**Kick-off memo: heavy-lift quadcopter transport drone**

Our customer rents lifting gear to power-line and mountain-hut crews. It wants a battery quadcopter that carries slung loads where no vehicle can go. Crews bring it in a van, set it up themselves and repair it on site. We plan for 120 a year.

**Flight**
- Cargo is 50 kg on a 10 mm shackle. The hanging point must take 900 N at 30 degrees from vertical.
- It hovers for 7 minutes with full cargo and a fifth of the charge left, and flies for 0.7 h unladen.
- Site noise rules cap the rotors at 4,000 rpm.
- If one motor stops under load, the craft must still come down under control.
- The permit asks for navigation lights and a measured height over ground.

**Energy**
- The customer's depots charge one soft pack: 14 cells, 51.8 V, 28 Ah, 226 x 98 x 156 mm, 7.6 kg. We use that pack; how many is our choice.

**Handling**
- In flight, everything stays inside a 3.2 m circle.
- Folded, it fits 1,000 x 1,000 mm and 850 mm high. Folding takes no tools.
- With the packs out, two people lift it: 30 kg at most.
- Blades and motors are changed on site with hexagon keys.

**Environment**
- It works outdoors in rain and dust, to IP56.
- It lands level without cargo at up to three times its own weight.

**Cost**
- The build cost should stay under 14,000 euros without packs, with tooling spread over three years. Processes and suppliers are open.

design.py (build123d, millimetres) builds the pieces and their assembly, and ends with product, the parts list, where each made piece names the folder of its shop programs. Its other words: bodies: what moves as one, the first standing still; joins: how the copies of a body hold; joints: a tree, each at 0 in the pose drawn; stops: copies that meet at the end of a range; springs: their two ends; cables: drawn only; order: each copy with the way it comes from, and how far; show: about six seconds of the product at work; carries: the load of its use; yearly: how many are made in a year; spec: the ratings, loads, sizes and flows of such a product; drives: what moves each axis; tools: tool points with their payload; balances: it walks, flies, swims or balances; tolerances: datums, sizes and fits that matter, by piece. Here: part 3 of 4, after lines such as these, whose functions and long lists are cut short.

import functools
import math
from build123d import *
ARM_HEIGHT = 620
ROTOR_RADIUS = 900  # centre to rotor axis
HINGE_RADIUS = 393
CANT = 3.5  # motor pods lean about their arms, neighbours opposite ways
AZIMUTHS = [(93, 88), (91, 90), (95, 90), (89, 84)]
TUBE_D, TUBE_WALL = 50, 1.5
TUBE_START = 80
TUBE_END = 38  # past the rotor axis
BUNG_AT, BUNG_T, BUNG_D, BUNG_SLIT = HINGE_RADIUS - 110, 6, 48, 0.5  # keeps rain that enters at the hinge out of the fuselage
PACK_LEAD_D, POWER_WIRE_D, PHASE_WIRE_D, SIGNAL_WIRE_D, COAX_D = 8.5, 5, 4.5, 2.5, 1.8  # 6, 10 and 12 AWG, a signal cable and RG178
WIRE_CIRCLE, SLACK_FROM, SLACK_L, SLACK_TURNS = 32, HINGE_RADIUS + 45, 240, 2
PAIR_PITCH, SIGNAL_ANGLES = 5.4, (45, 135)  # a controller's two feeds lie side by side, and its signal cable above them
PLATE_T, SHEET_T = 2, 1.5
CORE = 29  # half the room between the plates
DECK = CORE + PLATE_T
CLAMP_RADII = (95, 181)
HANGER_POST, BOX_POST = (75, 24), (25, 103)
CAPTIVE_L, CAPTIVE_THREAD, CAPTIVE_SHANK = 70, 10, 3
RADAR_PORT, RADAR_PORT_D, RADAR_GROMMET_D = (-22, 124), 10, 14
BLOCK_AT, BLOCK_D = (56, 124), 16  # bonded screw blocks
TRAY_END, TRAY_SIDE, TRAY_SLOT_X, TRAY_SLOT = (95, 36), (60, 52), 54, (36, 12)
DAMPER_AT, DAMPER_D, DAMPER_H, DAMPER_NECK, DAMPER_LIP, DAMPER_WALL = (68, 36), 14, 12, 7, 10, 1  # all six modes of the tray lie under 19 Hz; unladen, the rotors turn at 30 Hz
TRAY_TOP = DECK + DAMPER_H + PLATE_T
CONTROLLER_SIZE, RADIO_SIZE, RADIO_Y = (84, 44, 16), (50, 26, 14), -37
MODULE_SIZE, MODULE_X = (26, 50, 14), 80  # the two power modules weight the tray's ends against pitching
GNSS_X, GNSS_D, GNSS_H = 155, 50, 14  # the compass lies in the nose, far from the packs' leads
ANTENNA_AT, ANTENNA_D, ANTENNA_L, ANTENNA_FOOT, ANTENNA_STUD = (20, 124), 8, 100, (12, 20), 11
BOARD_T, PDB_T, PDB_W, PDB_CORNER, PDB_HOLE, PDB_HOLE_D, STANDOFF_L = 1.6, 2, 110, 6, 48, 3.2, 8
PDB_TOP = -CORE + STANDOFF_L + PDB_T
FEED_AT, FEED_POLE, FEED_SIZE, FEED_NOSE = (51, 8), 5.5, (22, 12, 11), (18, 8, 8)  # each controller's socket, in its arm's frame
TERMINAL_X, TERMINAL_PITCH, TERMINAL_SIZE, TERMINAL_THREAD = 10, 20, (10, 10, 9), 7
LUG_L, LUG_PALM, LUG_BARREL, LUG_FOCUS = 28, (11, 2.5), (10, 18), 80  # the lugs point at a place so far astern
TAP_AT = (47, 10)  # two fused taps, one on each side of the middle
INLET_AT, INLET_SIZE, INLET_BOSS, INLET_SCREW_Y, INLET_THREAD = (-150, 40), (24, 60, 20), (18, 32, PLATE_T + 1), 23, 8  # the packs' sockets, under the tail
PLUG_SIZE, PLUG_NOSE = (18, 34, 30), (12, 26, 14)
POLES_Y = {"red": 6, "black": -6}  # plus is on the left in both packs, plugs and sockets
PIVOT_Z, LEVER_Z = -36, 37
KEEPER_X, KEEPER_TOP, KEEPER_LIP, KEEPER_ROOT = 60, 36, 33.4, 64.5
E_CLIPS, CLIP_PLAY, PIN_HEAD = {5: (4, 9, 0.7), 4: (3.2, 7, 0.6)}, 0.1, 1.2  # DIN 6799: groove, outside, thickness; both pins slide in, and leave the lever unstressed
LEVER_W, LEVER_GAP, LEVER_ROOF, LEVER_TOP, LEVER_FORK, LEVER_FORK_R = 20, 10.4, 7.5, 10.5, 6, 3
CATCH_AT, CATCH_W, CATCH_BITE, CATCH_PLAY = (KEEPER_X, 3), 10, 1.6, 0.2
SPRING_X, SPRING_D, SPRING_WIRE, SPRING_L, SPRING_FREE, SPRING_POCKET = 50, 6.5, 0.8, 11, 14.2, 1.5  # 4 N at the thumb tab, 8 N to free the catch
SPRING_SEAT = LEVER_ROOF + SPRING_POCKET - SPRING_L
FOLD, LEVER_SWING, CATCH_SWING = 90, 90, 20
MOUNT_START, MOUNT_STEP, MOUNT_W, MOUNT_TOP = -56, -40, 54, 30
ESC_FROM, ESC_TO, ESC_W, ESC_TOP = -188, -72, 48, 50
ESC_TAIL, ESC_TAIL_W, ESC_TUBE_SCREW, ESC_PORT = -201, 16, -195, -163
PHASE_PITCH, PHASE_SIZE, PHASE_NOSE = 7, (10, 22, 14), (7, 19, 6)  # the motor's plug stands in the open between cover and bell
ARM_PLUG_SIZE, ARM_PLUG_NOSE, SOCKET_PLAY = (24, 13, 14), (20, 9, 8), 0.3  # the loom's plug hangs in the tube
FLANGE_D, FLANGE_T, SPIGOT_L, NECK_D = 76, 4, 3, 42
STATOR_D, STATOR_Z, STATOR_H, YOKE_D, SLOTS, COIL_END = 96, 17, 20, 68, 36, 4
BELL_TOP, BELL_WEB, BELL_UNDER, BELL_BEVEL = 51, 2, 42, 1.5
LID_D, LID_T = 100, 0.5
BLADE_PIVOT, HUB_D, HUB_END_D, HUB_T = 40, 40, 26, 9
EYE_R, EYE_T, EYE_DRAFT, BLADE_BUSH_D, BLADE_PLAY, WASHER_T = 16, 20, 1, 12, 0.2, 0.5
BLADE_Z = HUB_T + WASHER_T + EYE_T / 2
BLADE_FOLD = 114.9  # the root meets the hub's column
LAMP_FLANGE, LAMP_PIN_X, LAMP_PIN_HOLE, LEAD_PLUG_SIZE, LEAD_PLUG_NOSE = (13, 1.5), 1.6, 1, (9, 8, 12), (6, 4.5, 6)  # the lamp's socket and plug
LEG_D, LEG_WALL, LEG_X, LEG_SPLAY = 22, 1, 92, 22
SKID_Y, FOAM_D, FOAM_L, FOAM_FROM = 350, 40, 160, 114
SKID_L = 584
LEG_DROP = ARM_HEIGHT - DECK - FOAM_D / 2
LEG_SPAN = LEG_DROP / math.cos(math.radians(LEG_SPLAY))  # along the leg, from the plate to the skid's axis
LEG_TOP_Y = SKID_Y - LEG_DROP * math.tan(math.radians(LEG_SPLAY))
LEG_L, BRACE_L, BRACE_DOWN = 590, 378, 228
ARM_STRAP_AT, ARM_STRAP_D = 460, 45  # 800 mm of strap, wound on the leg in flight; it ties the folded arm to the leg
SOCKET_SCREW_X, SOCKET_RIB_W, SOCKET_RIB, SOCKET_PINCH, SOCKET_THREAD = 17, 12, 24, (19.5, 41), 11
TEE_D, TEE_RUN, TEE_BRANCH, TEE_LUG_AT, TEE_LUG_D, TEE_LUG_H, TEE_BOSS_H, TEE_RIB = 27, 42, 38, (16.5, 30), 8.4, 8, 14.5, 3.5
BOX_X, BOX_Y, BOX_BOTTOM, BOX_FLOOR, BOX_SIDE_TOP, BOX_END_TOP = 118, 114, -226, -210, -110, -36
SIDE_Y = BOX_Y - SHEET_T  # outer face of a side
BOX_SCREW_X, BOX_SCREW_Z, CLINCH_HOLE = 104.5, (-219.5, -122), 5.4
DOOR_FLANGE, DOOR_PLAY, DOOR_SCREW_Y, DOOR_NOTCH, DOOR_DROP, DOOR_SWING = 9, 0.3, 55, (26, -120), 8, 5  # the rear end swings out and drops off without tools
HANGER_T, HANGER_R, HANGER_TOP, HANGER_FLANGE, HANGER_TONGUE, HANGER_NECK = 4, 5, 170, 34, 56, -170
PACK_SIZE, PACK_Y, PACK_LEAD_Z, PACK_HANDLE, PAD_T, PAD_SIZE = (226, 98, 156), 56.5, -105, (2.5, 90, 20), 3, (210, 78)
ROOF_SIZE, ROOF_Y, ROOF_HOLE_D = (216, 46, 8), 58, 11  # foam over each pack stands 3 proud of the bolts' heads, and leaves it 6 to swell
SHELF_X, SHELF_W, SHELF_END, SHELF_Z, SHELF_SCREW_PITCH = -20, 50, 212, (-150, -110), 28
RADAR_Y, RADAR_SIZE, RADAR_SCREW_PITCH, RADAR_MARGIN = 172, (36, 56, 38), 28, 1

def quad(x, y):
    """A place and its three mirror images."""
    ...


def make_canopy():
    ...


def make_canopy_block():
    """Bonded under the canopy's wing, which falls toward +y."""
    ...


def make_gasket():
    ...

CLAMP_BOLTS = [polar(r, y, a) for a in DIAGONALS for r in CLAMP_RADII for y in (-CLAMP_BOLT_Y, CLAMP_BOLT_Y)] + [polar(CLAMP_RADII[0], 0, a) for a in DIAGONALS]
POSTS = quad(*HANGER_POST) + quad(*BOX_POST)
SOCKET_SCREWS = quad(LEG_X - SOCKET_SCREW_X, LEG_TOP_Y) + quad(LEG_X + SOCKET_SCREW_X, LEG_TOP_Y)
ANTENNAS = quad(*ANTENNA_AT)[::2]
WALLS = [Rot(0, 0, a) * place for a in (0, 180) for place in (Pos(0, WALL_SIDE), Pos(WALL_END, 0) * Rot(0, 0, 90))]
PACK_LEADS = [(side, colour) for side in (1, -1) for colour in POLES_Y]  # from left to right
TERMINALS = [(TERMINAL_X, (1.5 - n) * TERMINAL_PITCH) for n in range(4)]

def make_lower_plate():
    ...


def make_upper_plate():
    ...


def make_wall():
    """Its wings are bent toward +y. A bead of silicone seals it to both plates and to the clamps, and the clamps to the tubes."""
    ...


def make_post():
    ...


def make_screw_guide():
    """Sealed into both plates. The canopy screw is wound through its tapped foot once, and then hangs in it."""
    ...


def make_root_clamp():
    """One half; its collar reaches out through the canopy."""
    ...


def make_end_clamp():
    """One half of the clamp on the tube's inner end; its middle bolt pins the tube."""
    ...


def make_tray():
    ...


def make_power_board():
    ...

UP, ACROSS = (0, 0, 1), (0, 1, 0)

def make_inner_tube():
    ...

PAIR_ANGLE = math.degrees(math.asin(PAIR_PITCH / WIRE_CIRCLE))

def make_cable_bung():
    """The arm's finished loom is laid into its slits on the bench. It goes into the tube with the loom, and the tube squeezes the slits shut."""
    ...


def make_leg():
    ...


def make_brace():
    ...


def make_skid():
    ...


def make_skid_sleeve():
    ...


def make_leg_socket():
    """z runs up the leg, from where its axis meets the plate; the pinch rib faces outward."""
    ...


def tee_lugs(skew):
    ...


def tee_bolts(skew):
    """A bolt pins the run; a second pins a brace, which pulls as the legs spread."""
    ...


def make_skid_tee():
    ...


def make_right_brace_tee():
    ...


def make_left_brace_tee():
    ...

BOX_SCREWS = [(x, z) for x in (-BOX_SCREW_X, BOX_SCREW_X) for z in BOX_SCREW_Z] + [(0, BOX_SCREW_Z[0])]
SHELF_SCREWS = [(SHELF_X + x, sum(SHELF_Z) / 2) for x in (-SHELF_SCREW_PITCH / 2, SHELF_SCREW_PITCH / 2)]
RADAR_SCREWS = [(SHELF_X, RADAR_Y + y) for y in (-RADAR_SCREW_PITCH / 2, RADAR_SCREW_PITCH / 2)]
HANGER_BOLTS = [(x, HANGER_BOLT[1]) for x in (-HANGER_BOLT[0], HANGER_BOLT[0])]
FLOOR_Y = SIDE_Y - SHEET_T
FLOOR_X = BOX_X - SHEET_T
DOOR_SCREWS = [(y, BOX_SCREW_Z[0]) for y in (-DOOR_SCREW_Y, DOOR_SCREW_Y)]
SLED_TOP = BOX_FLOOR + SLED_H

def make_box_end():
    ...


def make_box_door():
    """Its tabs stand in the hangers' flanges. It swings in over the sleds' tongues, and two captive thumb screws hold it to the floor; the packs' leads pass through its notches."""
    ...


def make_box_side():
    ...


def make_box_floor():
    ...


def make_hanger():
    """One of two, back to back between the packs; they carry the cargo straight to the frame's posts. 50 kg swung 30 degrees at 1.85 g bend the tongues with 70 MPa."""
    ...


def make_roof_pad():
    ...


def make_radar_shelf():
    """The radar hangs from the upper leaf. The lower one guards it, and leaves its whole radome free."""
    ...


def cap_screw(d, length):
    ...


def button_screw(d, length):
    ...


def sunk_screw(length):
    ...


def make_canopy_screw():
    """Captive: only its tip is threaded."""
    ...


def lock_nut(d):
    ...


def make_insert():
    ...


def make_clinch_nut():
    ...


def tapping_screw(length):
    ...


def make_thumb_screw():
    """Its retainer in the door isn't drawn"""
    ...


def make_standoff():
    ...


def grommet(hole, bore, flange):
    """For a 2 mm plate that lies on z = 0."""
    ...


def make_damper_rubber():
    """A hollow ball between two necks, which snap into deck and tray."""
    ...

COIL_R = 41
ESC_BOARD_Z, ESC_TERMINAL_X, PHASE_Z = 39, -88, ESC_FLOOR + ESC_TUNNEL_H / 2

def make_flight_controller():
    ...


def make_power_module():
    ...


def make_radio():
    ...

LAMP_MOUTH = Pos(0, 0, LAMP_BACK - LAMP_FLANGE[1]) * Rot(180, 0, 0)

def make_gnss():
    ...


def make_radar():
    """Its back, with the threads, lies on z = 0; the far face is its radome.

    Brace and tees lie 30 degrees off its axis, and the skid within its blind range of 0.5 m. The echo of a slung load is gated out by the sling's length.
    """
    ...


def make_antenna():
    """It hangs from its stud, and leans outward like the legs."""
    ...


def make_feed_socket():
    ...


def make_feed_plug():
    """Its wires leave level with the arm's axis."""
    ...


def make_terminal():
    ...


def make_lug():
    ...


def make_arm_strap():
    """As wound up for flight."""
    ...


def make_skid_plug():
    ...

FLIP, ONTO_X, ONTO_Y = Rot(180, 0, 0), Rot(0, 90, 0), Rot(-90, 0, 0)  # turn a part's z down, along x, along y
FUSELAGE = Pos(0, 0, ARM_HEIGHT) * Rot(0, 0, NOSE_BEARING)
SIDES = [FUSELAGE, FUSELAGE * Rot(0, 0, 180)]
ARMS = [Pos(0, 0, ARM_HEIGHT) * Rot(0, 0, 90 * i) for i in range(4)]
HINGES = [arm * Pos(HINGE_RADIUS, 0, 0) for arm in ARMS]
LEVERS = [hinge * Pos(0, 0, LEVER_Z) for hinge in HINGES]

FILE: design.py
CATCHES = [lever * Pos(CATCH_AT[0], 0, CATCH_AT[1]) for lever in LEVERS]
PODS = [arm * Pos(ROTOR_RADIUS, 0, 0) * Rot(CANT if i % 2 else -CANT, 0, 0) for i, arm in enumerate(ARMS)]
LAMPS = [pod * Pos(TUBE_END, 0, 0) * Rot(90, 0, 0) * ONTO_X for pod in PODS]
DRIVES = [pod * turn for pod in PODS for turn in (Pos(), FLIP)]  # upper and lower, arm by arm
MOTORS = [drive * Pos(0, 0, MOUNT_TOP) for drive in DRIVES]
ROTORS = [motor * Rot(0, 0, AZIMUTHS[k // 2][k % 2] * (-1) ** k) for k, motor in enumerate(MOTORS)]
HUBS = [rotor * Pos(0, 0, BELL_TOP + LID_T) for rotor in ROTORS]
BLADES = [hub * Rot(0, 0, turn) * Pos(BLADE_PIVOT, 0, BLADE_Z) for hub in HUBS for turn in (0, 180)]
LEGS = [side * Pos(x, LEG_TOP_Y, -DECK) * Rot(LEG_SPLAY, 0, 0) for side in SIDES for x in (LEG_X, -LEG_X)]
SKIDS = [side * Pos(0, SKID_Y, FOAM_D / 2 - ARM_HEIGHT) * Rot(LEG_SPLAY, 0, 0) for side in SIDES]
SKID_TEES = [leg * Pos(0, 0, -LEG_SPAN) * Rot(90, 0, 0) for leg in LEGS]
BRACE_TEES = [leg * Plane((0, 0, -BRACE_DOWN), x_dir=UP, z_dir=(1, 0, 0)).location for leg in LEGS]
PACKS = [FUSELAGE * Pos(0, y, SLED_TOP + PAD_T) for y in (PACK_Y, -PACK_Y)]
LUGS = [FUSELAGE * Pos(x, y, PDB_TOP + TERMINAL_SIZE[2]) * Rot(0, 0, math.degrees(math.atan2(y, LUG_FOCUS))) for x, y in TERMINALS]
FEED_SOCKETS = [arm * Pos(FEED_AT[0], side * FEED_AT[1], PDB_TOP) for arm in ARMS for side in (1, -1)]
BLADE_TOP = EYE_T / 2 + WASHER_T
TEES = [(tee, skew) for tees, skew in ((BRACE_TEES, LEG_SPLAY), (SKID_TEES, 0)) for tee in tees]


def each(frames, *places):
    return [frame * place for frame in frames for place in places]


def at(places, z, turn=Pos()):
    return [Pos(x, y, z) * turn for x, y in places]


def on_side(places, y, turn=ONTO_Y):
    return [Pos(x, y, z) * turn for x, z in places]


def copies(piece, places):
    return [place * piece for place in places]


def point(frame, x=0, y=0, z=0):
    return [round(v, 3) for v in (frame * Pos(x, y, z)).position]


def way(frame, x, y, z):
    return [round(b - a, 5) for a, b in zip(frame.position, (frame * Pos(Vector(x, y, z).normalized())).position)]


def nth(piece, k, count=1):
    """The names of a piece's copies in the k-th set of count."""
    return [f"{piece}-{k * count + n + 1}" for n in range(count)]


def one(piece, k=0):
    return f"{piece}-{k + 1}"


def blade_name(n):
    return one("Lower propeller blade" if n // 2 % 2 else "Upper propeller blade", n // 4 * 2 + n % 2)


def made(name, material, finish, **more):
    return {name: {"folder": name.lower().replace(" ", "_"), "material": material, "finish": finish, **more}}


def bought(name, what, **more):
    return {name: {"bought": what, **more}}


AL_STRONG, AL_BAR, AL_SHEET = "aluminium 7075-T6", "aluminium 6061-T6", "aluminium 5052-H32"
BLACK, CARBON, NYLON = "#18181a anodised aluminium", "#26282c anodised aluminium", "#38383c plastic"
DARK = {"finish": "#1e1e20 zinc flake"}
PACK_RATING, FEED_RATING = "keyed, two poles for 6 AWG, 200 A, 400 A for 10 s", "keyed, two poles for 10 AWG, 75 A, 150 A for 10 s"
MOTOR = "frameless brushless outrunner motor 9620, 36 slots, 42 poles, 100 KV, 14S, 6.1 N m: wound stator and magnet ring"

PIECES = {}

for entry in (
    *[made(name, AL_STRONG, CARBON) for name in ("Lower plate", "Upper plate", "Inner tube", "Outer tube", "Leg", "Brace", "Skid")],
    *[made(name, AL_STRONG, BLACK) for name in ("Inner hinge", "Outer hinge", "Latch lever", "Safety catch", "Propeller hub", "Hub cap", "Blade ferrule")],
    *[made(name, AL_BAR, BLACK) for name in ("Post", "Screw guide", "Root clamp", "End clamp", "Leg socket", "Motor mount", "Controller cover", "Lamp housing", "Motor base", "Motor bell")],
    *[made(name, AL_SHEET, CARBON) for name in ("Wall", "Avionics tray", "Cargo hanger", "Box side", "Box floor", "Box end", "Box door", "Battery sled", "Radar shelf", "Controller plate")],
    made("Bell lid", AL_SHEET, BLACK),
    *[made(name, "PA6-GF30", "black plastic") for name in ("Right brace tee", "Left brace tee", "Skid tee")],
    *[made(name, "PBT-GF30", NYLON) for name in ("Upper propeller blade", "Lower propeller blade")],
    *[made(name, "foam", "black foam") for name in ("Cable bung", "Battery pad", "Roof pad", "Skid sleeve")],
    made("Canopy", "ASA", "#f8362e plastic"),
    made("Canopy gasket", "rubber EPDM", "black rubber"),
    made("Canopy block", "ASA", "black plastic"),
    made("Lamp lens", "PC", "clear"),
    made("Bearing spacer", AL_BAR, "aluminium"),
    made("Hinge bush", "phosphor bronze", "bronze"),
    made("Catch spring", "stainless steel 304", "stainless steel"),
    *[made(name, "stainless steel 420", "stainless steel") for name in ("Motor shaft", "Hook pin", "Pivot bush")],
    made("Power board", "FR4", "green"),
    made("Lamp board", "FR4", "white"),
    *[bought(name, "ISO4762 M4x10", **DARK) for name in ("Post screw, thread lock", "Base screw, thread lock")],
    bought("Canopy screw, nylon patch", "captive socket screw M4 x 70, thread 10 long, shank 3, stainless", material="stainless steel", finish="stainless steel", grams=5.5,
           threads=[{"male": True, "d": 4, "pitch": 0.7, "from": [0, 0, CAPTIVE_THREAD - CAPTIVE_L], "to": [0, 0, -CAPTIVE_L]}]),
    *[bought(name, "ISO4762 M4x16", **DARK) for name in ("Mount screw, thread lock", "Hanger screw")],
    bought("Hub screw, thread lock", "ISO7380 M4x45", **DARK),
    *[bought(name, "ISO4762 M3x16", **DARK) for name in ("Inner pinch screw, thread lock", "Outer pinch screw, thread lock")],
    *[bought(name, "ISO7380 M3x8", **DARK) for name in ("Radar screw, nylon patch", "Cover screw, thread lock")],
    *[bought(name, "ISO7380 M4x8", finish="stainless steel") for name in ("Box screw, nylon patch", "Plug screw, thread lock", "Tab screw, thread lock")],
    bought("Side screw, nylon patch", "ISO7380 M4x5", finish="stainless steel"),
    bought("Hanger nut", "ISO10511 M4"),
    *[bought(name, "CLINCH M4") for name in ("Side clinch nut", "Floor clinch nut")],
    bought("Lever pin", "headed pin 5 h8 x 20 grip, grooved for an E-clip, hardened stainless", material="hardened stainless steel 420", finish="stainless steel", grams=3.9),
    bought("Lever pin clip", "DIN6799 4", finish="stainless steel"),
    bought("Lever wave washer", "DIN137 M5", finish="stainless steel"),
    bought("Hook set screw, thread lock", "ISO4026 M3x4", **DARK),
    *[bought(name, "BEARING 6902") for name in ("Bearing outer ring", "Bearing inner ring")],
    bought("Catch pin", "headed pin 4 h8 x 20 grip, grooved for an E-clip, hardened stainless", material="hardened stainless steel 420", finish="stainless steel", grams=2.4),
    bought("Catch pin clip", "DIN6799 3.2", finish="stainless steel"),
    bought("Pod pin", "ISO2338 4x8", finish="stainless steel"),
    bought("Root nut", "ISO7040 M5", **DARK),
    *[bought(name, "ISO7040 M6", **DARK) for name in ("Hinge nut", "Antenna nut")],
    bought("Hinge washer", "ISO7089 M6", **DARK),
    bought("Root bolt", "ISO4762 M5x70", **DARK),
    *[bought(name, "ISO7380 M3x5", **DARK) for name in ("Board screw, thread lock", "Index screw, thread lock")],
    bought("Lug screw, nylon patch", "ISO7380 M5x8", finish="stainless steel"),
    bought("Socket screw, thread lock", "ISO7380 M5x12"),
    bought("Cargo screw, thread lock", "ISO10642 M4x14", **DARK),
    bought("Leg pinch screw, thread lock", "ISO4762 M4x12", **DARK),
    bought("Tee lug screw", "TAPPING 3.5x16", **DARK),
    bought("Tee cross screw", "ISO4762 M3x35", **DARK),
    bought("Tee nut", "ISO10511 M3", **DARK),
    bought("Tube screw, thread lock", "ISO7380 M3x4", finish="stainless steel"),
    bought("Lamp screw, nylon patch", "ISO7380 M2.5x6", finish="stainless steel"),
    bought("Bell screw, thread lock", "ISO7380 M8x20", **DARK),
    bought("Pivot screw, thread lock", "ISO7380 M8x35", finish="stainless steel"),
    bought("Canopy insert", "INSERT M4x8"),
    bought("Lamp seal", "ORING 47.5x1.5"),
    bought("Hinge pin", "shoulder screw 8 x 30, M6, ISO 7379, 12.9", material="alloy steel 12.9", grams=19, threads=[{"male": True, "d": 6, "pitch": 1, "from": [0, 0, -2.6], "to": [0, 0, -11]}], **DARK),
    bought("Standoff", "hexagon standoff M3 x 8, female-female, 5.5 across flats, brass", material="brass", finish="brass", grams=1.4, threads=[{"male": False, "d": 3, "pitch": 0.5, "from": [0, 0, z], "to": [0, 0, STANDOFF_L / 2]} for z in (0, STANDOFF_L)]),
    bought("Door screw", "captive knurled thumb screw M4 x 8, head 18, with spring lock", material="stainless steel", finish="stainless steel", grams=9, threads=[{"male": True, "d": 4, "pitch": 0.7, "from": [0, 0, 0], "to": [0, 0, -8]}]),
    bought("Damper rubber", "hollow silicone damping ball 14 x 12, for 7 mm holes, 0.3 N/mm", material="silicone, 30 shore a", finish="black rubber", grams=1, flexible=True),
    bought("Radar grommet", "rubber sealing grommet for a 10 mm hole and a 2.5 mm cable, 2 mm panel", material="rubber EPDM", finish="black rubber", grams=0.9, flexible=True),
    bought("Lamp socket", "sealed board socket for a 10 mm hole, keyed, two poles, 2 A", material="PA6", finish="black plastic", grams=1),
    bought("Lamp plug", "sealed plug, keyed and latching, two poles, 2 A", material="PA6", finish="black plastic", grams=1.5),
    bought("Wave washer", "wave spring washer for bearing 6001, 27.6 x 23 x 0.3, 40 N", material="spring steel", finish="bright steel", grams=0.4, flexible=True),
    bought("Snap ring", "snap ring for bores SB 28 x 1.2, groove 29.2 x 1.3", material="stainless spring steel", finish="stainless steel", grams=1.3),
    bought("Friction washer", "thrust washer 12.2 x 26 x 0.5, stainless, faced with PTFE", material="stainless steel", finish="black", grams=1.5),
    bought("Disc spring", "disc spring DIN 2093 C, 25 x 12.2 x 0.7, 600 N", material="stainless spring steel", finish="stainless steel", grams=2.05, flexible=True),
    bought("Skid plug", "ribbed rubber plug for tube 22 x 1, domed", material="rubber EPDM", finish="black rubber", grams=3.5, flexible=True),
    bought("Motor stator", MOTOR, material="electrical steel and copper", finish="copper", grams=600),
    bought("Motor rotor", MOTOR, material="steel and neodymium", finish="#1c1c1e paint", grams=245),
    bought("Speed controller", "sensorless brushless speed controller board, potted, 14S 61.6 V 80 A, 150 A peak, CAN with current reading, with 12 V lamp output, sockets for motor and loom, and thermal pad", material="FR4", finish="green plastic", grams=80),
    bought("Phase plug", "sealed motor plug, keyed and latching, three poles for 12 AWG, 80 A, 150 A for 10 s", material="PA6", finish="black plastic", grams=7),
    bought("Arm plug", f"sealed right-angle latching plug, {FEED_RATING}, and four signal pins", material="PA6", finish="black plastic", grams=10),
    bought("Feed plug", f"right-angle latching plug with snap-in crimp contacts, {FEED_RATING}", material="PA6", finish="yellow plastic", grams=9),
    bought("Feed socket", f"upright board socket, {FEED_RATING}", material="PA6", finish="yellow plastic", grams=6),
    bought("Board terminal", "soldered screw terminal M5 with five pins, tinned brass, 180 A, 400 A for 10 s", material="brass", finish="tin", grams=7, threads=[{"male": False, "d": 5, "pitch": 0.8, "from": [0, 0, TERMINAL_SIZE[2]], "to": [0, 0, TERMINAL_SIZE[2] - TERMINAL_THREAD]}]),
    bought("Cable lug", "crimp ring lug M5 for 16 mm2, tinned copper, with a sleeve", material="copper", finish="tin", grams=9),
    bought("Flight controller", "flight controller 5 V 3 W, with two redundant power inputs, inertial units, barometer and CAN", material="aluminium", finish="#e0701c paint", grams=50),
    bought("Power module", "power module 75 V to 5 V 5 A and 12 V 3 A, with voltage sensing and latching sockets", material="aluminium", finish="grey paint", grams=35),
    bought("Radio receiver", "radio receiver and data link 2.4 GHz, 5 V 2 W, with sockets for two outside antennas", material="ABS", finish="black plastic", grams=25),
    bought("Antenna", "whip antenna 2.4 GHz, sealed, on an M6 stud, with coaxial lead", material="TPU", finish="black plastic", grams=12, threads=[{"male": True, "d": 6, "pitch": 1, "from": [0, 0, 0], "to": [0, 0, ANTENNA_STUD]}]),
    bought("Satellite receiver", "GNSS receiver with compass, 5 V 1 W, CAN", material="ABS", finish="white plastic", grams=35),
    bought("Ground radar", "radar altimeter 24 GHz, 5 V 2 W, CAN", material="ABS", finish="black plastic", grams=80, threads=[{"male": False, "d": 3, "pitch": 0.5, "from": [0, y, 0], "to": [0, y, 8]} for y in (-RADAR_SCREW_PITCH / 2, RADAR_SCREW_PITCH / 2)]),
    bought("Battery", "lithium polymer battery soft pack 14S 51.8 V 28 Ah, 61.6 V full, with handle, leads, balance plug, protection board, fuse and thermistor", material="lithium polymer", finish="#2a2a2e plastic", grams=7600),
    bought("Battery plug", f"anti-spark battery plug with thumb latch, {PACK_RATING}", material="PA6", finish="black plastic", grams=35),
    bought("Battery socket", f"sealed panel socket, {PACK_RATING}", material="PA6", finish="black plastic", grams=40,
           threads=[{"male": False, "d": 4, "pitch": 0.7, "from": [0, y, 0], "to": [0, y, INLET_THREAD]} for y in (-INLET_SCREW_Y, INLET_SCREW_Y)]),
    bought("Battery strap", "hook-and-loop battery strap 20 x 800", material="fabric", finish="black fabric", grams=14, flexible=True),
    bought("Arm strap", "hook-and-loop cinch strap 20 x 800, with a slotted end", material="fabric", finish="black fabric", grams=14, flexible=True),
):
    PIECES.update(entry)

AVIONICS = ["Flight controller-1", *nth("Power module", 0, 2), "Radio receiver-1"]
BODIES, JOINTS, STOPS, SPRINGS, DRIVE_LIST = {"frame": ["Lower plate-1"]}, [], [], [], []
JOINS = [["Canopy gasket-1", "Upper plate-1", "glue"], ["Satellite receiver-1", "Upper plate-1", "glue"], *[[unit, "Avionics tray-1", "glue"] for unit in AVIONICS]]
JOINS += [["Radar grommet-1", "Lower plate-1", "snap"], *[[name, "Lower plate-1", "glue"] for name in nth("Screw guide", 0, 4) + nth("Roof pad", 0, 2)]]
JOINS += [[name, plate, "snap"] for name in nth("Damper rubber", 0, 4) for plate in ("Upper plate-1", "Avionics tray-1")]
JOINS += [[name, "Power board-1", "solder"] for name in nth("Board terminal", 0, 4) + nth("Feed socket", 0, 8)]
JOINS += [[name, "Box floor-1", "press"] for name in nth("Floor clinch nut", 0, 8)]
JOINS += [[one("Side clinch nut", n), one("Box side", n // 2 % 2), "press"] for n in range(6)]
for k in range(2):
    JOINS += [[one("Battery pad", k), one("Battery sled", k), "glue"], [one("Battery plug", k), one("Battery socket", k), "press"]]
    JOINS += [[strap, other, "tie"] for strap in nth("Battery strap", k, 2) for other in (one("Battery", k), one("Battery sled", k))]

ROTOR_NAMES = [f"{level} rotor {i + 1}" for i in range(4) for level in ("upper", "lower")]
BLADE_NAMES = [f"{level} blade {i + 1}{side}" for i in range(4) for level in ("upper", "lower") for side in "ab"]
# To stow an arm, its propellers are set square to the tube and their blades swung in along it; then it is lowered by hand.
# The friction of their pivots, four times what their weight asks, keeps the blades there.
STOWED = [{**{ROTOR_NAMES[2 * i + j]: 90 - AZIMUTHS[i][j] for j in range(2)}, **{BLADE_NAMES[4 * i + n]: -90 if n % 2 else 90 for n in range(4)}} for i in range(4)]

for i, (hinge, lever, catch, pod) in enumerate(zip(HINGES, LEVERS, CATCHES, PODS)):
    arm_name, lever_name, catch_name, across = f"arm {i + 1}", f"lever {i + 1}", f"catch {i + 1}", way(hinge, 0, 1, 0)
    sets = {"Outer hinge": 1, "Outer pinch screw, thread lock": 2, "Hinge bush": 2, "Hook pin": 1, "Hook set screw, thread lock": 1, "Outer tube": 1, "Motor mount": 2, "Mount screw, thread lock": 4, "Controller plate": 2, "Speed controller": 2, "Controller cover": 2,
            "Cover screw, thread lock": 8, "Tab screw, thread lock": 4, "Tube screw, thread lock": 2, "Phase plug": 2, "Arm plug": 2, "Lamp housing": 1, "Lamp board": 1, "Lamp seal": 1, "Lamp socket": 1, "Lamp plug": 1, "Lamp lens": 1, "Lamp screw, nylon patch": 4, "Motor base": 2, "Base screw, thread lock": 8,
            "Pod pin": 2, "Motor stator": 2, "Bearing outer ring": 4, "Snap ring": 2, "Wave washer": 2}
    BODIES[arm_name] = [name for piece, count in sets.items() for name in nth(piece, i, count)] + [one("Index screw, thread lock", 2 * i + 1)]
    BODIES[lever_name] = [one(piece, i) for piece in ("Latch lever", "Lever pin", "Lever pin clip", "Catch pin", "Catch pin clip", "Catch spring")]
    BODIES[catch_name] = [one("Safety catch", i)]
    JOINTS += [{"name": f"fold {i + 1}", "type": "hinge", "on": "frame", "moves": arm_name, "at": point(hinge, z=PIVOT_Z), "axis": across, "range": [0, FOLD], "after": {catch_name: CATCH_SWING, lever_name: LEVER_SWING, **STOWED[i]},
                "holds_by": [one("Latch lever", i), one("Hook pin", i)]},
               {"name": lever_name, "type": "hinge", "on": "frame", "moves": lever_name, "at": point(lever), "axis": way(hinge, 0, -1, 0), "range": [0, LEVER_SWING], "after": {catch_name: CATCH_SWING},
                "holds_by": [one("Safety catch", i), one("Outer hinge", i)]},
               {"name": catch_name, "type": "hinge", "on": lever_name, "moves": catch_name, "at": point(catch), "axis": across, "range": [0, CATCH_SWING]}]
    STOPS += [{"joint": f"fold {i + 1}", "at": end, "between": [one("Outer hinge", i), one("Inner hinge", i)]} for end in (0, FOLD)]
    STOPS += [{"joint": lever_name, "at": 0, "between": [one("Latch lever", i), one("Outer hinge", i)]}, {"joint": lever_name, "at": LEVER_SWING, "between": [one("Latch lever", i), one("Inner hinge", i)]}]
    STOPS += [{"joint": catch_name, "at": end, "between": [one("Safety catch", i), one("Latch lever", i)]} for end in (0, CATCH_SWING)]
    SPRINGS.append({"copy": one("Catch spring", i), "from": [catch_name, point(lever, SPRING_X, 0, SPRING_SEAT)], "to": [lever_name, point(lever, SPRING_X, 0, SPRING_SEAT + SPRING_L)]})
    JOINS += [[one(clamp, n), one("Inner tube", i), "clamp"] for clamp in ("Root clamp", "End clamp") for n in (i, i + 4)]
    JOINS += [[one(f"{half} hinge", i), one(f"{half} tube", i), "clamp"] for half in ("Inner", "Outer")]  # each sleeve is bonded as well as pinched
    JOINS += [[one("Lamp housing", i), one("Outer tube", i), "glue"], [one("Cable bung", i), one("Inner tube", i), "press"]]
    JOINS += [[one("Lamp socket", i), one(other, i), how] for other, how in (("Lamp housing", "glue"), ("Lamp board", "solder"), ("Lamp plug", "press"))]
    JOINS += [[mount, one("Outer tube", i), "clamp"] for mount in nth("Motor mount", i, 2)]
    JOINS += [[part, one("Outer hinge", i), "press"] for part in nth("Hinge bush", i, 2)]
    JOINS += [[one(f"{pin} clip", i), one(pin, i), "snap"] for pin in ("Lever pin", "Catch pin")]
    JOINS += [[one("Canopy block", i), "Canopy-1", "glue"], [one("Canopy insert", i), one("Canopy block", i), "press"]]  # the insert is melted in
    leg, brace, skid = one("Leg", i), one("Brace", int(i in (1, 2))), one("Skid", i // 2)
    JOINS += [[one("Leg socket", i), leg, "clamp"], [one("Arm strap", i), leg, "tie"], [one("Skid sleeve", i), skid, "glue"], [one("Skid plug", i), skid, "press"]]
    JOINS += [[one(tee, i), tube_name, "clamp"] for tee in ("Right brace tee", "Left brace tee") for tube_name in (leg, brace)]
    JOINS += [[tee, tube_name, "clamp"] for tee in nth("Skid tee", i, 2) for tube_name in (leg, skid)]

for k, (name, rotor) in enumerate(zip(ROTOR_NAMES, ROTORS)):
    sets = {"Motor shaft": 1, "Bearing inner ring": 2, "Bearing spacer": 1, "Motor rotor": 1, "Motor bell": 1, "Bell lid": 1, "Bell screw, thread lock": 1, "Propeller hub": 1, "Hub screw, thread lock": 4, "Hub cap": 1, "Pivot bush": 2,
            "Friction washer": 4, "Disc spring": 4, "Pivot screw, thread lock": 2}
    BODIES[name] = [copy for piece, count in sets.items() for copy in nth(piece, k, count)]
    upward = way(PODS[k // 2], 0, 0, 1)
    JOINTS.append({"name": name, "type": "hinge", "on": f"arm {k // 2 + 1}", "moves": name, "at": point(rotor), "axis": upward})
    DRIVE_LIST.append({"joint": name, "by": [one("Motor stator", k), one("Motor rotor", k)], "rated": 6.1, "peak": 13, "speed": 24000})
    for n in (2 * k, 2 * k + 1):
        BODIES[BLADE_NAMES[n]] = [blade_name(n), one("Blade ferrule", n)]
        JOINTS.append({"name": BLADE_NAMES[n], "type": "hinge", "on": name, "moves": BLADE_NAMES[n], "at": point(BLADES[n]), "axis": upward, "range": [-BLADE_FOLD, BLADE_FOLD], "holds_by": [one("Friction washer", 2 * n + 1), blade_name(n)]})
        STOPS += [{"joint": BLADE_NAMES[n], "at": end, "between": [blade_name(n), one("Propeller hub", k)]} for end in (-BLADE_FOLD, BLADE_FOLD)]
        JOINS += [[one("Bearing inner ring", n), one("Motor shaft", k), "press"], [one("Bearing outer ring", n), one("Motor base", k), "glue"], [one("Blade ferrule", n), blade_name(n), "glue"]]
    JOINS += [[one("Snap ring", k), one("Motor base", k), "snap"], [one("Feed plug", k), one("Feed socket", k), "press"], [one("Phase plug", k), one("Speed controller", k), "press"]]
    JOINS += [[one("Motor stator", k), one("Motor base", k), "glue"], [one("Motor rotor", k), one("Motor bell", k), "glue"],
              [one("Speed controller", k), one("Controller cover", k), "glue"], [one("Arm plug", k), one("Speed controller", k), "press"], [one("Pod pin", k), one("Motor mount", k), "press"]]


def put(names, frame=None, direction=UP, travel=40, **more):
    names = [names] if isinstance(names, str) else names
    return {"put": names, "from": way(frame, *direction), "travel": travel, **more} if frame else {"put": names, **more}


def group(name, steps, frame, direction, travel):
    return [{"group": name, "steps": steps}, put(f"@{name}", frame, direction, travel)]


def shifted(names, frame, *moves):
    """A piece that comes in by several straight moves, listed from its place outward."""
    return {"put": [names], "path": [[round(Vector(move).length * v, 3) for v in way(frame, *move)] for move in moves]}


DOWN, AHEAD, ASTERN, BACK_ACROSS = (0, 0, -1), (1, 0, 0), (-1, 0, 0), (0, -1, 0)
# The lower plate lies in a cradle, which holds the root bolts up as guide pins and carries the tubes' outer ends until the nuts are on.
ORDER = [put("Lower plate-1"), put("Radar grommet-1", FUSELAGE), put(nth("Standoff", 0, 4), FUSELAGE), put(nth("Board screw, thread lock", 0, 4), FUSELAGE, DOWN),
         put(nth("Battery socket", 0, 2), FUSELAGE), put(nth("Plug screw, thread lock", 0, 4), FUSELAGE, DOWN), put(nth("Antenna", 0, 2), FUSELAGE, DOWN), put(nth("Antenna nut", 0, 2), FUSELAGE)]
ORDER += [put(one("Cargo hanger", k), FUSELAGE, DOWN) for k in range(2)] + [put(nth("Post", 0, 4), FUSELAGE), put(nth("Cargo screw, thread lock", 0, 4), FUSELAGE, DOWN, 15)]
ORDER += [put(nth("Root bolt", 0, 20), FUSELAGE, DOWN, 80), put(nth("Leg socket", 0, 4), FUSELAGE, DOWN), put(nth("Socket screw, thread lock", 0, 8), FUSELAGE, travel=70)]
for k, side in enumerate(SIDES):
    nuts = nth("Side clinch nut", k, 2) + (nth("Side clinch nut", 2, 2) if k == 0 else [])
    ORDER += group(f"side {k + 1}", [put(one("Box side", k)), put(nuts, side, BACK_ACROSS)], FUSELAGE, DOWN, 60)
ORDER += [put(nth("Post", 1, 4), FUSELAGE), put(nth("Post screw, thread lock", 0, 4), FUSELAGE, DOWN, 15),
          put(nth("Root clamp", 0, 4) + nth("End clamp", 0, 4), FUSELAGE, travel=80), put(nth("Inner tube", 0, 4), FUSELAGE, travel=80), put(nth("Root clamp", 1, 4) + nth("End clamp", 1, 4), FUSELAGE, travel=50),
          put(nth("Wall", 0, 4), FUSELAGE, travel=80), put(nth("Screw guide", 0, 4), FUSELAGE, travel=80),
          put("Upper plate-1", FUSELAGE), put(nth("Root nut", 0, 20), FUSELAGE), put(nth("Post screw, thread lock", 0, 12)[4:], FUSELAGE), put(nth("Roof pad", 0, 2), FUSELAGE, DOWN)]
ORDER += group("floor", [put("Box floor-1"), *[put(nth("Floor clinch nut", k, 3), side, BACK_ACROSS) for k, side in enumerate(SIDES)], put(nth("Floor clinch nut", 3, 2), FUSELAGE, AHEAD)], FUSELAGE, DOWN, 90)
ORDER += [put(nth("Hanger screw", 0, 2), FUSELAGE, ACROSS), put(nth("Hanger nut", 0, 2), FUSELAGE, BACK_ACROSS)]
ORDER += [put(nth("Box screw, nylon patch", k, 2), side, ACROSS, 15) for k, side in enumerate(SIDES)] + [shifted("Box end-1", FUSELAGE, (0, 0, -DOOR_DROP), (40, 0, 0))]
ORDER += [put([one("Box screw, nylon patch", 4 + k), one("Side screw, nylon patch", k)], side, ACROSS, 15) for k, side in enumerate(SIDES)]
ORDER += group("power board", [put("Power board-1"), put(nth("Board terminal", 0, 4) + nth("Feed socket", 0, 8), FUSELAGE)], FUSELAGE, UP, 80)
ORDER += [put(nth("Board screw, thread lock", 1, 4), FUSELAGE, travel=70), put(nth("Cable lug", 0, 4), FUSELAGE, travel=60), put(nth("Lug screw, nylon patch", 0, 4), FUSELAGE, travel=60)]
for i, leg in enumerate(LEGS):
    ORDER += [put(one("Leg", i), leg, DOWN, 50), put(one("Leg pinch screw, thread lock", i), leg, AHEAD, 15), put(one("Arm strap", i), leg, DOWN, 180)]
ORDER += [put(nth("Brace", 0, 2), FUSELAGE, DOWN), put(nth("Skid", 0, 2), FUSELAGE, DOWN)]
for n, (tee, _) in enumerate(TEES):
    front, back = (one("Right brace tee", n), one("Left brace tee", n)) if n < 4 else nth("Skid tee", n - 4, 2)
    bolts, nuts = (nth(piece, n, 2) if n < 4 else nth(piece, n + 4) for piece in ("Tee cross screw", "Tee nut"))
    ORDER += [put(front, tee, UP, 20), put(back, tee, DOWN, 20), put([one("Tee lug screw", 2 * n), *bolts], tee), put([one("Tee lug screw", 2 * n + 1), *nuts], tee, DOWN, 20)]
for n, end in enumerate(each(SKIDS, Pos(), Rot(0, 0, 180))):
    ORDER += [put(one("Skid sleeve", n), end, AHEAD, 200), put(one("Skid plug", n), end, AHEAD, 20)]

# Each arm's loom is made up on the bench with all its plugs, and laid into its bung. The feed plugs go down the inner tube ahead of the bung, one by one past the root bolt.
# Sleeves and outer tube are threaded over the loom's other end, and its plugs are hooked out through the two ports and the tube's mouth.
for i, (hinge, lever, pod, lamp) in enumerate(zip(HINGES, LEVERS, PODS, LAMPS)):
    ORDER += [put(one("Cable bung", i), hinge, AHEAD, 120), put(one("Inner hinge", i), hinge, AHEAD, 70), put(one("Index screw, thread lock", 2 * i), hinge, DOWN), put(nth("Inner pinch screw, thread lock", i, 2), hinge, BACK_ACROSS)]
    ORDER += group(f"knuckle {i + 1}", [put(one("Outer hinge", i)), put(one("Hinge bush", 2 * i), hinge, ACROSS), put(one("Hinge bush", 2 * i + 1), hinge, BACK_ACROSS), put(one("Hook pin", i), hinge, ACROSS),
                                        put(one("Hook set screw, thread lock", i), hinge)], hinge, AHEAD, 30)
    ORDER += [put(one("Hinge pin", i), hinge, BACK_ACROSS, 50), put(one("Hinge washer", i), hinge, ACROSS), put(one("Hinge nut", i), hinge, ACROSS),
              put(one("Outer tube", i), hinge, AHEAD, 80), put(one("Index screw, thread lock", 2 * i + 1), hinge), put(nth("Outer pinch screw, thread lock", i, 2), hinge, BACK_ACROSS), put(one("Lever wave washer", i), hinge, BACK_ACROSS),
              {"group": f"latch {i + 1}", "steps": [put(one("Latch lever", i)), put(one("Catch spring", i), hinge, DOWN), put(one("Safety catch", i), hinge, DOWN), put(one("Catch pin", i), hinge, ACROSS),
                                                    put(one("Catch pin clip", i), hinge, UP, 10)]},
              {**shifted(f"@latch {i + 1}", hinge, (-2 * CATCH_BITE, 0, 0), (0, 0, 30)), "turn": {"at": point(hinge, KEEPER_X, 0, KEEPER_LIP - CATCH_PLAY), "axis": way(hinge, *ACROSS), "angle": 13}},  # toe first
              put(one("Lever pin", i), hinge, ACROSS), put(one("Lever pin clip", i), hinge, UP, 10)]
    for k in (2 * i, 2 * i + 1):
        ORDER += group(f"mount {k + 1}", [put(one("Motor mount", k)), put(one("Pod pin", k), DRIVES[k])], DRIVES[k], UP, 40)
    ORDER += [put(nth("Mount screw, thread lock", k, 2), DRIVES[k]) for k in (2 * i, 2 * i + 1)]
    screws = nth("Lamp screw, nylon patch", i, 4)
    ORDER += group(f"lamp {i + 1}", [put(one("Lamp housing", i)), put(one("Lamp socket", i), lamp, DOWN), put(one("Lamp board", i), lamp), put(screws[:2], lamp), put(one("Lamp seal", i), lamp), put(one("Lamp lens", i), lamp),
                                     put(screws[2], lamp, ACROSS), put(screws[3], lamp, BACK_ACROSS), put(one("Lamp plug", i), lamp, DOWN)], lamp, UP, 30)

for k, drive in enumerate(DRIVES):
    ORDER += group(f"controller {k + 1}", [put(one("Controller plate", k)), *group(f"cover {k + 1}", [put(one("Controller cover", k)), put(one("Speed controller", k), drive, DOWN)], drive, UP, 30),
                                           put(nth("Cover screw, thread lock", k, 4), drive, DOWN), put(one("Arm plug", k), drive, DOWN)], drive, UP, 30)
    ORDER += [put([*nth("Tab screw, thread lock", k, 2), one("Tube screw, thread lock", k)], drive)]
    ORDER += group(f"motor {k + 1}", [put(one("Motor base", k)), put([one("Bearing outer ring", 2 * k), one("Bearing inner ring", 2 * k)], drive, DOWN), put(one("Snap ring", k), drive, DOWN), put(one("Motor shaft", k), drive, DOWN, 60),
                                      put([one("Bearing spacer", k), one("Wave washer", k)], drive, travel=50), put([one("Bearing outer ring", 2 * k + 1), one("Bearing inner ring", 2 * k + 1)], drive),
                                      put(one("Motor stator", k), drive), *group(f"bell {k + 1}", [put(one("Motor bell", k)), put(one("Motor rotor", k), drive, DOWN)], drive, UP, 50),
                                      put(one("Bell screw, thread lock", k), drive)], drive, UP, 30)
    ORDER += [put(nth("Base screw, thread lock", k, 4), drive, travel=60), shifted(one("Phase plug", k), drive, (PHASE_NOSE[2] + 1, 0, 0), (0, 0, 3), (0, 40, 0))]
    washers, discs = nth("Friction washer", k, 4), nth("Disc spring", k, 4)
    ORDER += [put(names, drive) for names in (one("Bell lid", k), one("Propeller hub", k), nth("Pivot bush", k, 2), washers[::2])]
    for n in (2 * k, 2 * k + 1):
        ORDER += group(f"blade {n + 1}", [put(blade_name(n)), put(one("Blade ferrule", n), drive)], drive, UP, 40)
    ORDER += [put(names, drive) for names in (washers[1::2], discs[::2], discs[1::2], one("Hub cap", k), nth("Hub screw, thread lock", k, 4), nth("Pivot screw, thread lock", k, 2))]
ORDER += [put(nth("Feed plug", 0, 8), FUSELAGE, travel=60), put(nth("Damper rubber", 0, 4), FUSELAGE), put("Avionics tray-1", FUSELAGE)]
ORDER += [put([*AVIONICS, "Satellite receiver-1", "Canopy gasket-1"], FUSELAGE)]
ORDER += group("canopy", [put("Canopy-1"), put(nth("Canopy block", 0, 4), FUSELAGE, DOWN, 100), put(nth("Canopy insert", 0, 4), FUSELAGE, DOWN)], FUSELAGE, UP, 110)
ORDER += [put("Radar shelf-1", FUSELAGE, ACROSS), put(nth("Side screw, nylon patch", 1, 2), FUSELAGE, ACROSS), put("Ground radar-1", FUSELAGE, DOWN, 50), put(nth("Radar screw, nylon patch", 0, 2), FUSELAGE, travel=20),
          put(nth("Canopy screw, nylon patch", 0, 4), FUSELAGE, DOWN, 80)]
for k in range(2):
    ORDER += group(f"pack {k + 1}", [put(one("Battery sled", k)), put(one("Battery pad", k), FUSELAGE), put(one("Battery", k), FUSELAGE), put(nth("Battery strap", k, 2), in_place="tied")], FUSELAGE, ASTERN, 260)
ORDER += [{**shifted("Box door-1", FUSELAGE, (0, 0, -DOOR_DROP), (-40, 0, 0)), "turn": {"at": point(FUSELAGE, SHEET_T / 2 - BOX_X, 0, -DECK - HANGER_T / 2), "axis": way(FUSELAGE, *ACROSS), "angle": DOOR_SWING}}]
ORDER += [put(nth("Door screw", 0, 2), FUSELAGE, ASTERN), put(nth("Battery plug", 0, 2), FUSELAGE, DOWN)]


def lead(body_name, frame, place, direction):
    return [body_name, point(frame, *place), way(frame, *direction)]


def cable(d, colour, *through):
    return {"d": d, "finish": f"{colour} rubber", "through": list(through)}


def through_arm(i, angle):
    """A wire's way from the bung outward, so many degrees round the tube. Its coil gives 70 mm of slack; the fold takes 35."""
    quarters = 4 * SLACK_TURNS
    stations = [("frame", x, 0, 0) for x in (BUNG_AT, HINGE_RADIUS - 30)] + [(f"arm {i + 1}", HINGE_RADIUS + 25, 0, 0)]
    stations += [(f"arm {i + 1}", SLACK_FROM + SLACK_L * n / quarters, 90 * n, 2 * math.pi * SLACK_TURNS / SLACK_L * (0 < n < quarters)) for n in range(quarters + 1)]
    return [lead(body_name, ARMS[i] * Rot(angle + turn, 0, 0), (x, WIRE_CIRCLE / 2, 0), (1, 0, twist * WIRE_CIRCLE / 2)) for body_name, x, turn, twist in stations]


def twisted(i, side, level, quarters):
    """One wire of a feed pair, which runs beside the root bolt and is twisted up to the bung, so that its field stays off the compass."""
    start, length = CLAMP_RADII[0], BUNG_AT - CLAMP_RADII[0]
    return [lead("frame", ARMS[i] * Pos(0, side * WIRE_CIRCLE / 2) * Rot(90 * n, 0, 0), (start + length * n / quarters, 0, level), (1, -level * math.pi / 2 * quarters / length * (n > 0), 0)) for n in range(quarters)]


def inside(d, colour, *points):
    """A cable in the fuselage, through points (x, y, z, direction)."""
    return cable(d, colour, *[lead("frame", FUSELAGE, p[:3], p[3]) for p in points])


def phase_lead(body_name, drive, n):
    """One of a motor's three leads. They swing round under the winding, side by side, and give the plug room to be drawn."""
    radius, end = COIL_R + 4.5 - 5 * n, 130 - 20 * n
    over, coil = MOUNT_TOP + FLANGE_T + PHASE_WIRE_D / 2 + 0.5, MOUNT_TOP + STATOR_Z - COIL_END
    round_the_base = [lead(body_name, drive * Rot(0, 0, angle), (radius, 0, over), BACK_ACROSS) for angle in range(155, end + 20, -20)]
    return cable(PHASE_WIRE_D, "black", lead(body_name, drive, (ESC_TO + PHASE_SIZE[2], (1 - n) * PHASE_PITCH, PHASE_Z), AHEAD), *round_the_base,
                 lead(body_name, drive * Rot(0, 0, end), (COIL_R + 2 - 2 * n, 0, coil), (0, -1, 0.8)))


# Rails
#   Main, 51.8 V (61.6 V full), 315 A in laden hover, 780 A for seconds at 1.8 g: two fused packs, each by two 6 AWG leads, an anti-spark plug, its socket and two lugs, to the power board.
#     Each of the eight controllers by two 10 AWG wires with a keyed plug at each end (39 A hover, 98 A at 1.8 g); each motor by a keyed plug and three 12 AWG phase wires (59 A at 5.6 N m in hover, 136 A at its peak).
#     The controllers report their currents, and the flight controller holds their sum to 780 A, so only single rotors reach 13 N m.
#   Two taps, 51.8 V, each with a 3.15 A fuse that breaks 1,500 A: from a latching header on the power board to a power module.
#   5 V, 5 A: from each power module to its own input of the flight controller, which flies on either, and feeds the radio receiver, the satellite receiver and the ground radar.
#   12 V, 0.2 A: from each upper controller's plug to the plug of its arm's lamp.
# A braided sleeve guards each arm's wires through the hinge; it isn't drawn
# Signals: a CAN cable from the flight controller to each speed controller; a coaxial lead from the radio receiver to each antenna. The motors have no encoder and no brake.
# Motor out: the flight controller idles the opposite arm's motor that turns the partner's way, and comes down on six rotors.
# Stop: the remote's motor stop shuts the controllers down; on a lost signal the craft flies home and lands. The two plugs under the tail are pulled by hand, and cut off all power.
CABLES = []
plug_in, plug_out, power_z, signal_z = ESC_PORT - ARM_PLUG_SIZE[0] / 2, ESC_PORT + ARM_PLUG_SIZE[0] / 2, TUBE_D / 2 - 7, TUBE_D / 2 - 12
for k, drive in enumerate(DRIVES):
    i, up = k // 2, (-1) ** k
    arm, root = f"arm {i + 1}", ARMS[i]
    for colour, pole in (("red", 1), ("black", -1)):
        level = pole * PAIR_PITCH / 2
        CABLES.append(cable(POWER_WIRE_D, colour, lead("frame", root, (FEED_AT[0] + FEED_SIZE[0] / 2, up * FEED_AT[1], level), AHEAD), *twisted(i, up, level, 7 + up), *through_arm(i, 90 - 90 * up + pole * PAIR_ANGLE),
                            lead(arm, drive, (plug_in, -level, power_z), AHEAD)))
    end, across = (1 if i in (2, 3) else -1), (1 if i in (0, 3) else -1)
    slot_y, mid, angle = across * (5 + 5 * (k % 2)), TRAY_TOP + CONTROLLER_SIZE[2] / 2, SIGNAL_ANGLES[k % 2]
    CABLES.append(cable(SIGNAL_WIRE_D, "white", lead("frame", FUSELAGE, (end * (CONTROLLER_SIZE[0] / 2 - 2), slot_y, mid), (end, 0, 0)), lead("frame", FUSELAGE, (end * (TRAY_SLOT_X - 2), slot_y, TRAY_TOP - 4), DOWN),
                        lead("frame", FUSELAGE, (end * (TRAY_SLOT_X - 2), slot_y, DECK), DOWN), lead("frame", root * Rot(angle, 0, 0), (TUBE_START, WIRE_CIRCLE / 2, 0), AHEAD), *through_arm(i, angle),
                        lead(arm, drive, (plug_in, 0, signal_z), AHEAD)))
    CABLES += [phase_lead(arm, drive, n) for n in range(3)]
    if k % 2 == 0:
        slack = [lead(arm, drive, (x, y, -10), AHEAD) for x, y in ((-110, 14), (-75, -14), (-40, 14))]
        CABLES.append(cable(SIGNAL_WIRE_D, "black", lead(arm, drive, (plug_out, 0, signal_z), AHEAD), *slack, lead(arm, LAMPS[i] * LAMP_MOUTH, (0, 0, LEAD_PLUG_SIZE[2]), DOWN)))
for (side, colour), lug, (_, terminal_y) in zip(PACK_LEADS, LUGS, TERMINALS):
    y, lane, level = side * INLET_AT[1] + POLES_Y[colour], terminal_y / TERMINAL_PITCH * (PACK_LEAD_D + 0.5), PDB_TOP + TERMINAL_SIZE[2] + LUG_PALM[1]
    CABLES.append(inside(PACK_LEAD_D, colour, (-PACK_SIZE[0] / 2, side * PACK_Y + POLES_Y[colour], PACK_LEAD_Z, ASTERN), (INLET_AT[0], y, -CORE - INLET_BOSS[2] - PLUG_SIZE[2], UP)))
    CABLES.append(cable(PACK_LEAD_D, colour, lead("frame", FUSELAGE, (INLET_AT[0] + INLET_SIZE[0] / 2, y, INLET_SIZE[2] / 2 - CORE), AHEAD),
                        *[lead("frame", FUSELAGE, (x, lane, level), AHEAD) for x in (-HANGER_POST[0], -FEED_AT[0])], lead("frame", lug, (-LUG_L, 0, LUG_PALM[1]), AHEAD)))
mid, slot, over = TRAY_TOP + MODULE_SIZE[2] / 2, TRAY_SLOT_X + 3, 16  # over: the level at which thin cables cross the power board
module_in, radio_end, controller_end = MODULE_X - MODULE_SIZE[0] / 2 + 2, RADIO_SIZE[0] / 2 - 2, CONTROLLER_SIZE[0] / 2 - 2
(tap_x, tap_y), tap_lane = TAP_AT, 13
CABLES += [
    inside(3, "red", (tap_x, tap_y, PDB_TOP, UP), (tap_x - 8, tap_y - 4, 10, UP), (slot - 1, tap_lane, DECK + 9, UP), (module_in, tap_lane, mid, AHEAD)),
    inside(3, "red", (tap_x, -tap_y, PDB_TOP, UP), (15, 0, over + 9, ASTERN), (-35, tap_lane + 3, over + 9, ASTERN), (1 - slot, tap_lane, DECK + 9, UP), (-module_in, tap_lane, mid, ASTERN)),
    *[inside(SIGNAL_WIRE_D, "black", (end * module_in, 0, mid, (-end, 0, 0)), (end * controller_end, 0, mid + 1, (-end, 0, 0))) for end in (1, -1)],
    inside(SIGNAL_WIRE_D, "black", (radio_end, RADIO_Y, mid, AHEAD), (45, RADIO_Y, mid, AHEAD), (slot, -26, mid, ACROSS), (45, -15, mid + 1, ASTERN), (controller_end, -15, mid + 1, ASTERN)),
    inside(SIGNAL_WIRE_D, "black", (GNSS_X - GNSS_D / 2, 0, DECK + 5, ASTERN), *[(x, 15, TRAY_TOP + MODULE_SIZE[2] + 4, ASTERN) for x in (TRAY_END[0], module_in - 2)], (controller_end, 15, mid + 1, ASTERN)),
    inside(SIGNAL_WIRE_D, "black", (SHELF_X + RADAR_SIZE[0] / 2, RADAR_Y - 18, SHELF_Z[0] + 20, AHEAD), (SHELF_X + SHELF_W / 2 + 6, RADAR_Y - 24, SHELF_Z[1], UP), (*RADAR_PORT, -DECK - 12, UP), (*RADAR_PORT, -CORE + 4, UP),
           (-10, 100, over, BACK_ACROSS), (-10, 40, over, BACK_ACROSS), (-36, -15, over, ASTERN), (2 - TRAY_SLOT_X, -15, DECK, UP), (2 - TRAY_SLOT_X, -15, TRAY_TOP - 4, UP), (-controller_end, -15, mid + 1, AHEAD)),
    *[inside(COAX_D, "black", (-radio_end, 2 * side + RADIO_Y, mid, ASTERN), (-slot, -26, TRAY_TOP + 12 + 2 * side, ACROSS), (-slot, 3 * side - 9, TRAY_TOP, DOWN), (-slot, 3 * side - 9, DECK, DOWN), (-36, 3 * side - 9, over + 4, AHEAD),
             (side * 10, side * 60, over + 4, (0, side, 0)), (side * 10, side * 104, over, (0, side, -0.3)), (*place, ANTENNA_STUD - DECK, DOWN)) for side, place in zip((1, -1), ANTENNAS)],
]

SPIN = {name: 1440 * (-1) ** k for k, name in enumerate(ROTOR_NAMES)}
PARK = {name: SPIN.get(name, 0) + angle for stowed in STOWED for name, angle in stowed.items()}

def all_four(joint, value):
    return {f"{joint} {i + 1}": value for i in range(4)}


if __name__ == "__main__":
    body, outward = [FUSELAGE], Rot(90, 0, 0)
    low, high = BOX_SCREW_Z
    lower_screws, upper_screws = ([p for p in BOX_SCREWS if p[1] == z] for z in BOX_SCREW_Z)
    fronts = list(zip(SIDES, (BOX_SCREW_X, -BOX_SCREW_X)))
    pin_head, pin_clip = Pos(0, LEVER_W / 2, 0) * ONTO_Y, Plane((0, -LEVER_W / 2 - CLIP_PLAY, 0), x_dir=DOWN, z_dir=BACK_ACROSS).location
    assembly = Compound(children=[
        FUSELAGE * Pos(0, 0, -DECK) * make_lower_plate(),  # Lower plate-1
        FUSELAGE * Pos(0, 0, CORE) * make_upper_plate(),  # Upper plate-1
        *copies(make_wall(), each(body, *WALLS)),  # Wall
        *copies(make_post(), each(body, *at(POSTS, -CORE))),  # Post
        *copies(cap_screw(4, 10), each(body, *at(POSTS[4:], -DECK - SHEET_T, FLIP), *at(POSTS, DECK))),  # Post screw, thread lock
        *copies(sunk_screw(14), each(body, *at(POSTS[:4], -DECK - HANGER_T, FLIP))),  # Cargo screw, thread lock
        *copies(make_root_clamp(), [arm * Pos(CLAMP_RADII[1], 0, 0) * turn for turn in (FLIP, Pos()) for arm in ARMS]),  # Root clamp
        *copies(make_end_clamp(), [arm * Pos(CLAMP_RADII[0], 0, 0) * turn for turn in (FLIP, Pos()) for arm in ARMS]),  # End clamp
        *copies(cap_screw(5, 70), each(body, *at(CLAMP_BOLTS, -DECK, FLIP))),  # Root bolt
        *copies(lock_nut(5), each(body, *at(CLAMP_BOLTS, DECK))),  # Root nut
        *copies(make_inner_tube(), ARMS),  # Inner tube
        *copies(make_cable_bung(), each(ARMS, Plane.YZ.offset(BUNG_AT).location)),  # Cable bung
        *copies(make_screw_guide(), each(body, *at(quad(*BLOCK_AT), -DECK))),  # Screw guide
        FUSELAGE * Pos(*RADAR_PORT, -DECK) * grommet(RADAR_PORT_D, SIGNAL_WIRE_D, RADAR_GROMMET_D),  # Radar grommet-1
        *copies(make_standoff(), each(body, *at(quad(PDB_HOLE, PDB_HOLE), -CORE))),  # Standoff
        *copies(button_screw(3, 5), each(body, *at(quad(PDB_HOLE, PDB_HOLE), -DECK, FLIP), *at(quad(PDB_HOLE, PDB_HOLE), PDB_TOP))),  # Board screw, thread lock
        FUSELAGE * Pos(0, 0, PDB_TOP - PDB_T) * make_power_board(),  # Power board-1
        *copies(make_terminal(), each(body, *at(TERMINALS, PDB_TOP))),  # Board terminal
        *copies(make_lug(), LUGS),  # Cable lug
        *copies(button_screw(5, 8), each(LUGS, Pos(0, 0, LUG_PALM[1]))),  # Lug screw, nylon patch
        *copies(make_feed_socket(), FEED_SOCKETS),  # Feed socket
        *copies(make_feed_plug(), each(FEED_SOCKETS, Pos(0, 0, FEED_SIZE[2]))),  # Feed plug
        *copies(make_damper_rubber(), each(body, *at(quad(*DAMPER_AT), DECK))),  # Damper rubber
        FUSELAGE * Pos(0, 0, DECK + DAMPER_H) * make_tray(),  # Avionics tray-1
        FUSELAGE * Pos(0, 0, TRAY_TOP) * make_flight_controller(),  # Flight controller-1
        *copies(make_power_module(), each(SIDES, Pos(MODULE_X, 0, TRAY_TOP))),  # Power module
        FUSELAGE * Pos(0, RADIO_Y, TRAY_TOP) * make_radio(),  # Radio receiver-1
        *copies(make_antenna(), each(SIDES, Pos(*ANTENNA_AT, -DECK))),  # Antenna
        *copies(lock_nut(6), each(SIDES, Pos(*ANTENNA_AT, -CORE))),  # Antenna nut
        FUSELAGE * Pos(GNSS_X, 0, DECK) * make_gnss(),  # Satellite receiver-1
        FUSELAGE * Pos(0, 0, DECK) * make_gasket(),  # Canopy gasket-1
        FUSELAGE * make_canopy(),  # Canopy-1
        *copies(make_canopy_block(), each(SIDES, *at(quad(*BLOCK_AT)[:2], DECK))),  # Canopy block
        *copies(make_insert(), each(SIDES, *at(quad(*BLOCK_AT)[:2], DECK, FLIP))),  # Canopy insert
        *copies(make_canopy_screw(), each(SIDES, *at(quad(*BLOCK_AT)[:2], -DECK, FLIP))),  # Canopy screw, nylon patch

        *copies(make_leg_socket(), LEGS),  # Leg socket
        *copies(button_screw(5, 12), each(body, *at(SOCKET_SCREWS, -CORE))),  # Socket screw, thread lock
        *copies(cap_screw(4, 12), each(LEGS, Pos(SOCKET_RIB_W / 2, SOCKET_PINCH[0], -SOCKET_PINCH[1]) * ONTO_X)),  # Leg pinch screw, thread lock
        *copies(make_arm_strap(), each(LEGS, Pos(0, 0, -ARM_STRAP_AT))),  # Arm strap
        *copies(make_leg(), each(LEGS, ONTO_X)),  # Leg
        *copies(make_brace(), each(body, *[Pos(x, 0, -DECK - BRACE_DOWN * LEG_DROP / LEG_SPAN) * Rot(0, 0, 90) for x in (LEG_X, -LEG_X)])),  # Brace
        *copies(make_skid(), SKIDS),  # Skid
        *copies(make_right_brace_tee(), BRACE_TEES),  # Right brace tee
        *copies(make_left_brace_tee(), each(BRACE_TEES, Rot(0, 180, 0))),  # Left brace tee
        *copies(make_skid_tee(), each(SKID_TEES, Pos(), Rot(0, 180, 0))),  # Skid tee
        *copies(tapping_screw(16), [tee * turn * Pos(*tee_lugs(hand * skew)[0], TEE_LUG_H) for tee, skew in TEES for hand, turn in ((1, Pos()), (-1, Rot(0, 180, 0)))]),  # Tee lug screw
        *copies(cap_screw(3, 35), [tee * Pos(x, y, TEE_BOSS_H) for tee, skew in TEES for x, y in tee_bolts(skew)]),  # Tee cross screw
        *copies(lock_nut(3), [tee * Pos(x, y, -TEE_BOSS_H) * FLIP for tee, skew in TEES for x, y in tee_bolts(skew)]),  # Tee nut
        *copies(make_skid_sleeve(), each(SKIDS, Pos(), Rot(0, 0, 180))),  # Skid sleeve
        *copies(make_skid_plug(), each(each(SKIDS, Pos(), Rot(0, 0, 180)), Pos(SKID_L / 2, 0, 0) * ONTO_X)),  # Skid plug

        *copies(make_hanger(), SIDES),  # Cargo hanger
        *copies(cap_screw(4, 16), each(body, *on_side(HANGER_BOLTS, HANGER_T))),  # Hanger screw
        *copies(lock_nut(4), each(body, *on_side(HANGER_BOLTS, -HANGER_T, outward))),  # Hanger nut
        *copies(make_box_side(), SIDES),  # Box side
        FUSELAGE * make_box_floor(),  # Box floor-1
        FUSELAGE * make_box_end(),  # Box end-1
        SIDES[1] * make_box_door(),  # Box door-1
        *copies(make_thumb_screw(), each(SIDES[1:], *[Pos(BOX_X, y, z) * ONTO_X for y, z in DOOR_SCREWS])),  # Door screw
        *copies(make_clinch_nut(), each(SIDES, *on_side(upper_screws, SIDE_Y - SHEET_T, outward)) + each(body, *on_side(SHELF_SCREWS, SIDE_Y - SHEET_T, outward))),  # Side clinch nut
        *copies(make_clinch_nut(), each(SIDES, *on_side(lower_screws, FLOOR_Y - SHEET_T, outward)) + each(body, *[Pos(SHEET_T - FLOOR_X, y, z) * ONTO_X for y, z in DOOR_SCREWS])),  # Floor clinch nut
        *copies(button_screw(4, 8), [side * place for side, x in fronts for place in on_side([(0, low), (-x, low)], SIDE_Y)] + [side * Pos(x, BOX_Y, low) * ONTO_Y for side, x in fronts]),  # Box screw, nylon patch
        *copies(button_screw(4, 5), [side * Pos(x, BOX_Y, high) * ONTO_Y for side, x in fronts] + each(body, *on_side(SHELF_SCREWS, BOX_Y))),  # Side screw, nylon patch
        FUSELAGE * make_radar_shelf(),  # Radar shelf-1
        FUSELAGE * Pos(SHELF_X, RADAR_Y, SHELF_Z[1] - SHEET_T) * FLIP * make_radar(),  # Ground radar-1
        *copies(button_screw(3, 8), each(body, *at(RADAR_SCREWS, SHELF_Z[1]))),  # Radar screw, nylon patch
        *copies(make_roof_pad(), each(SIDES, Pos(0, 0, -DECK - ROOF_SIZE[2]))),  # Roof pad
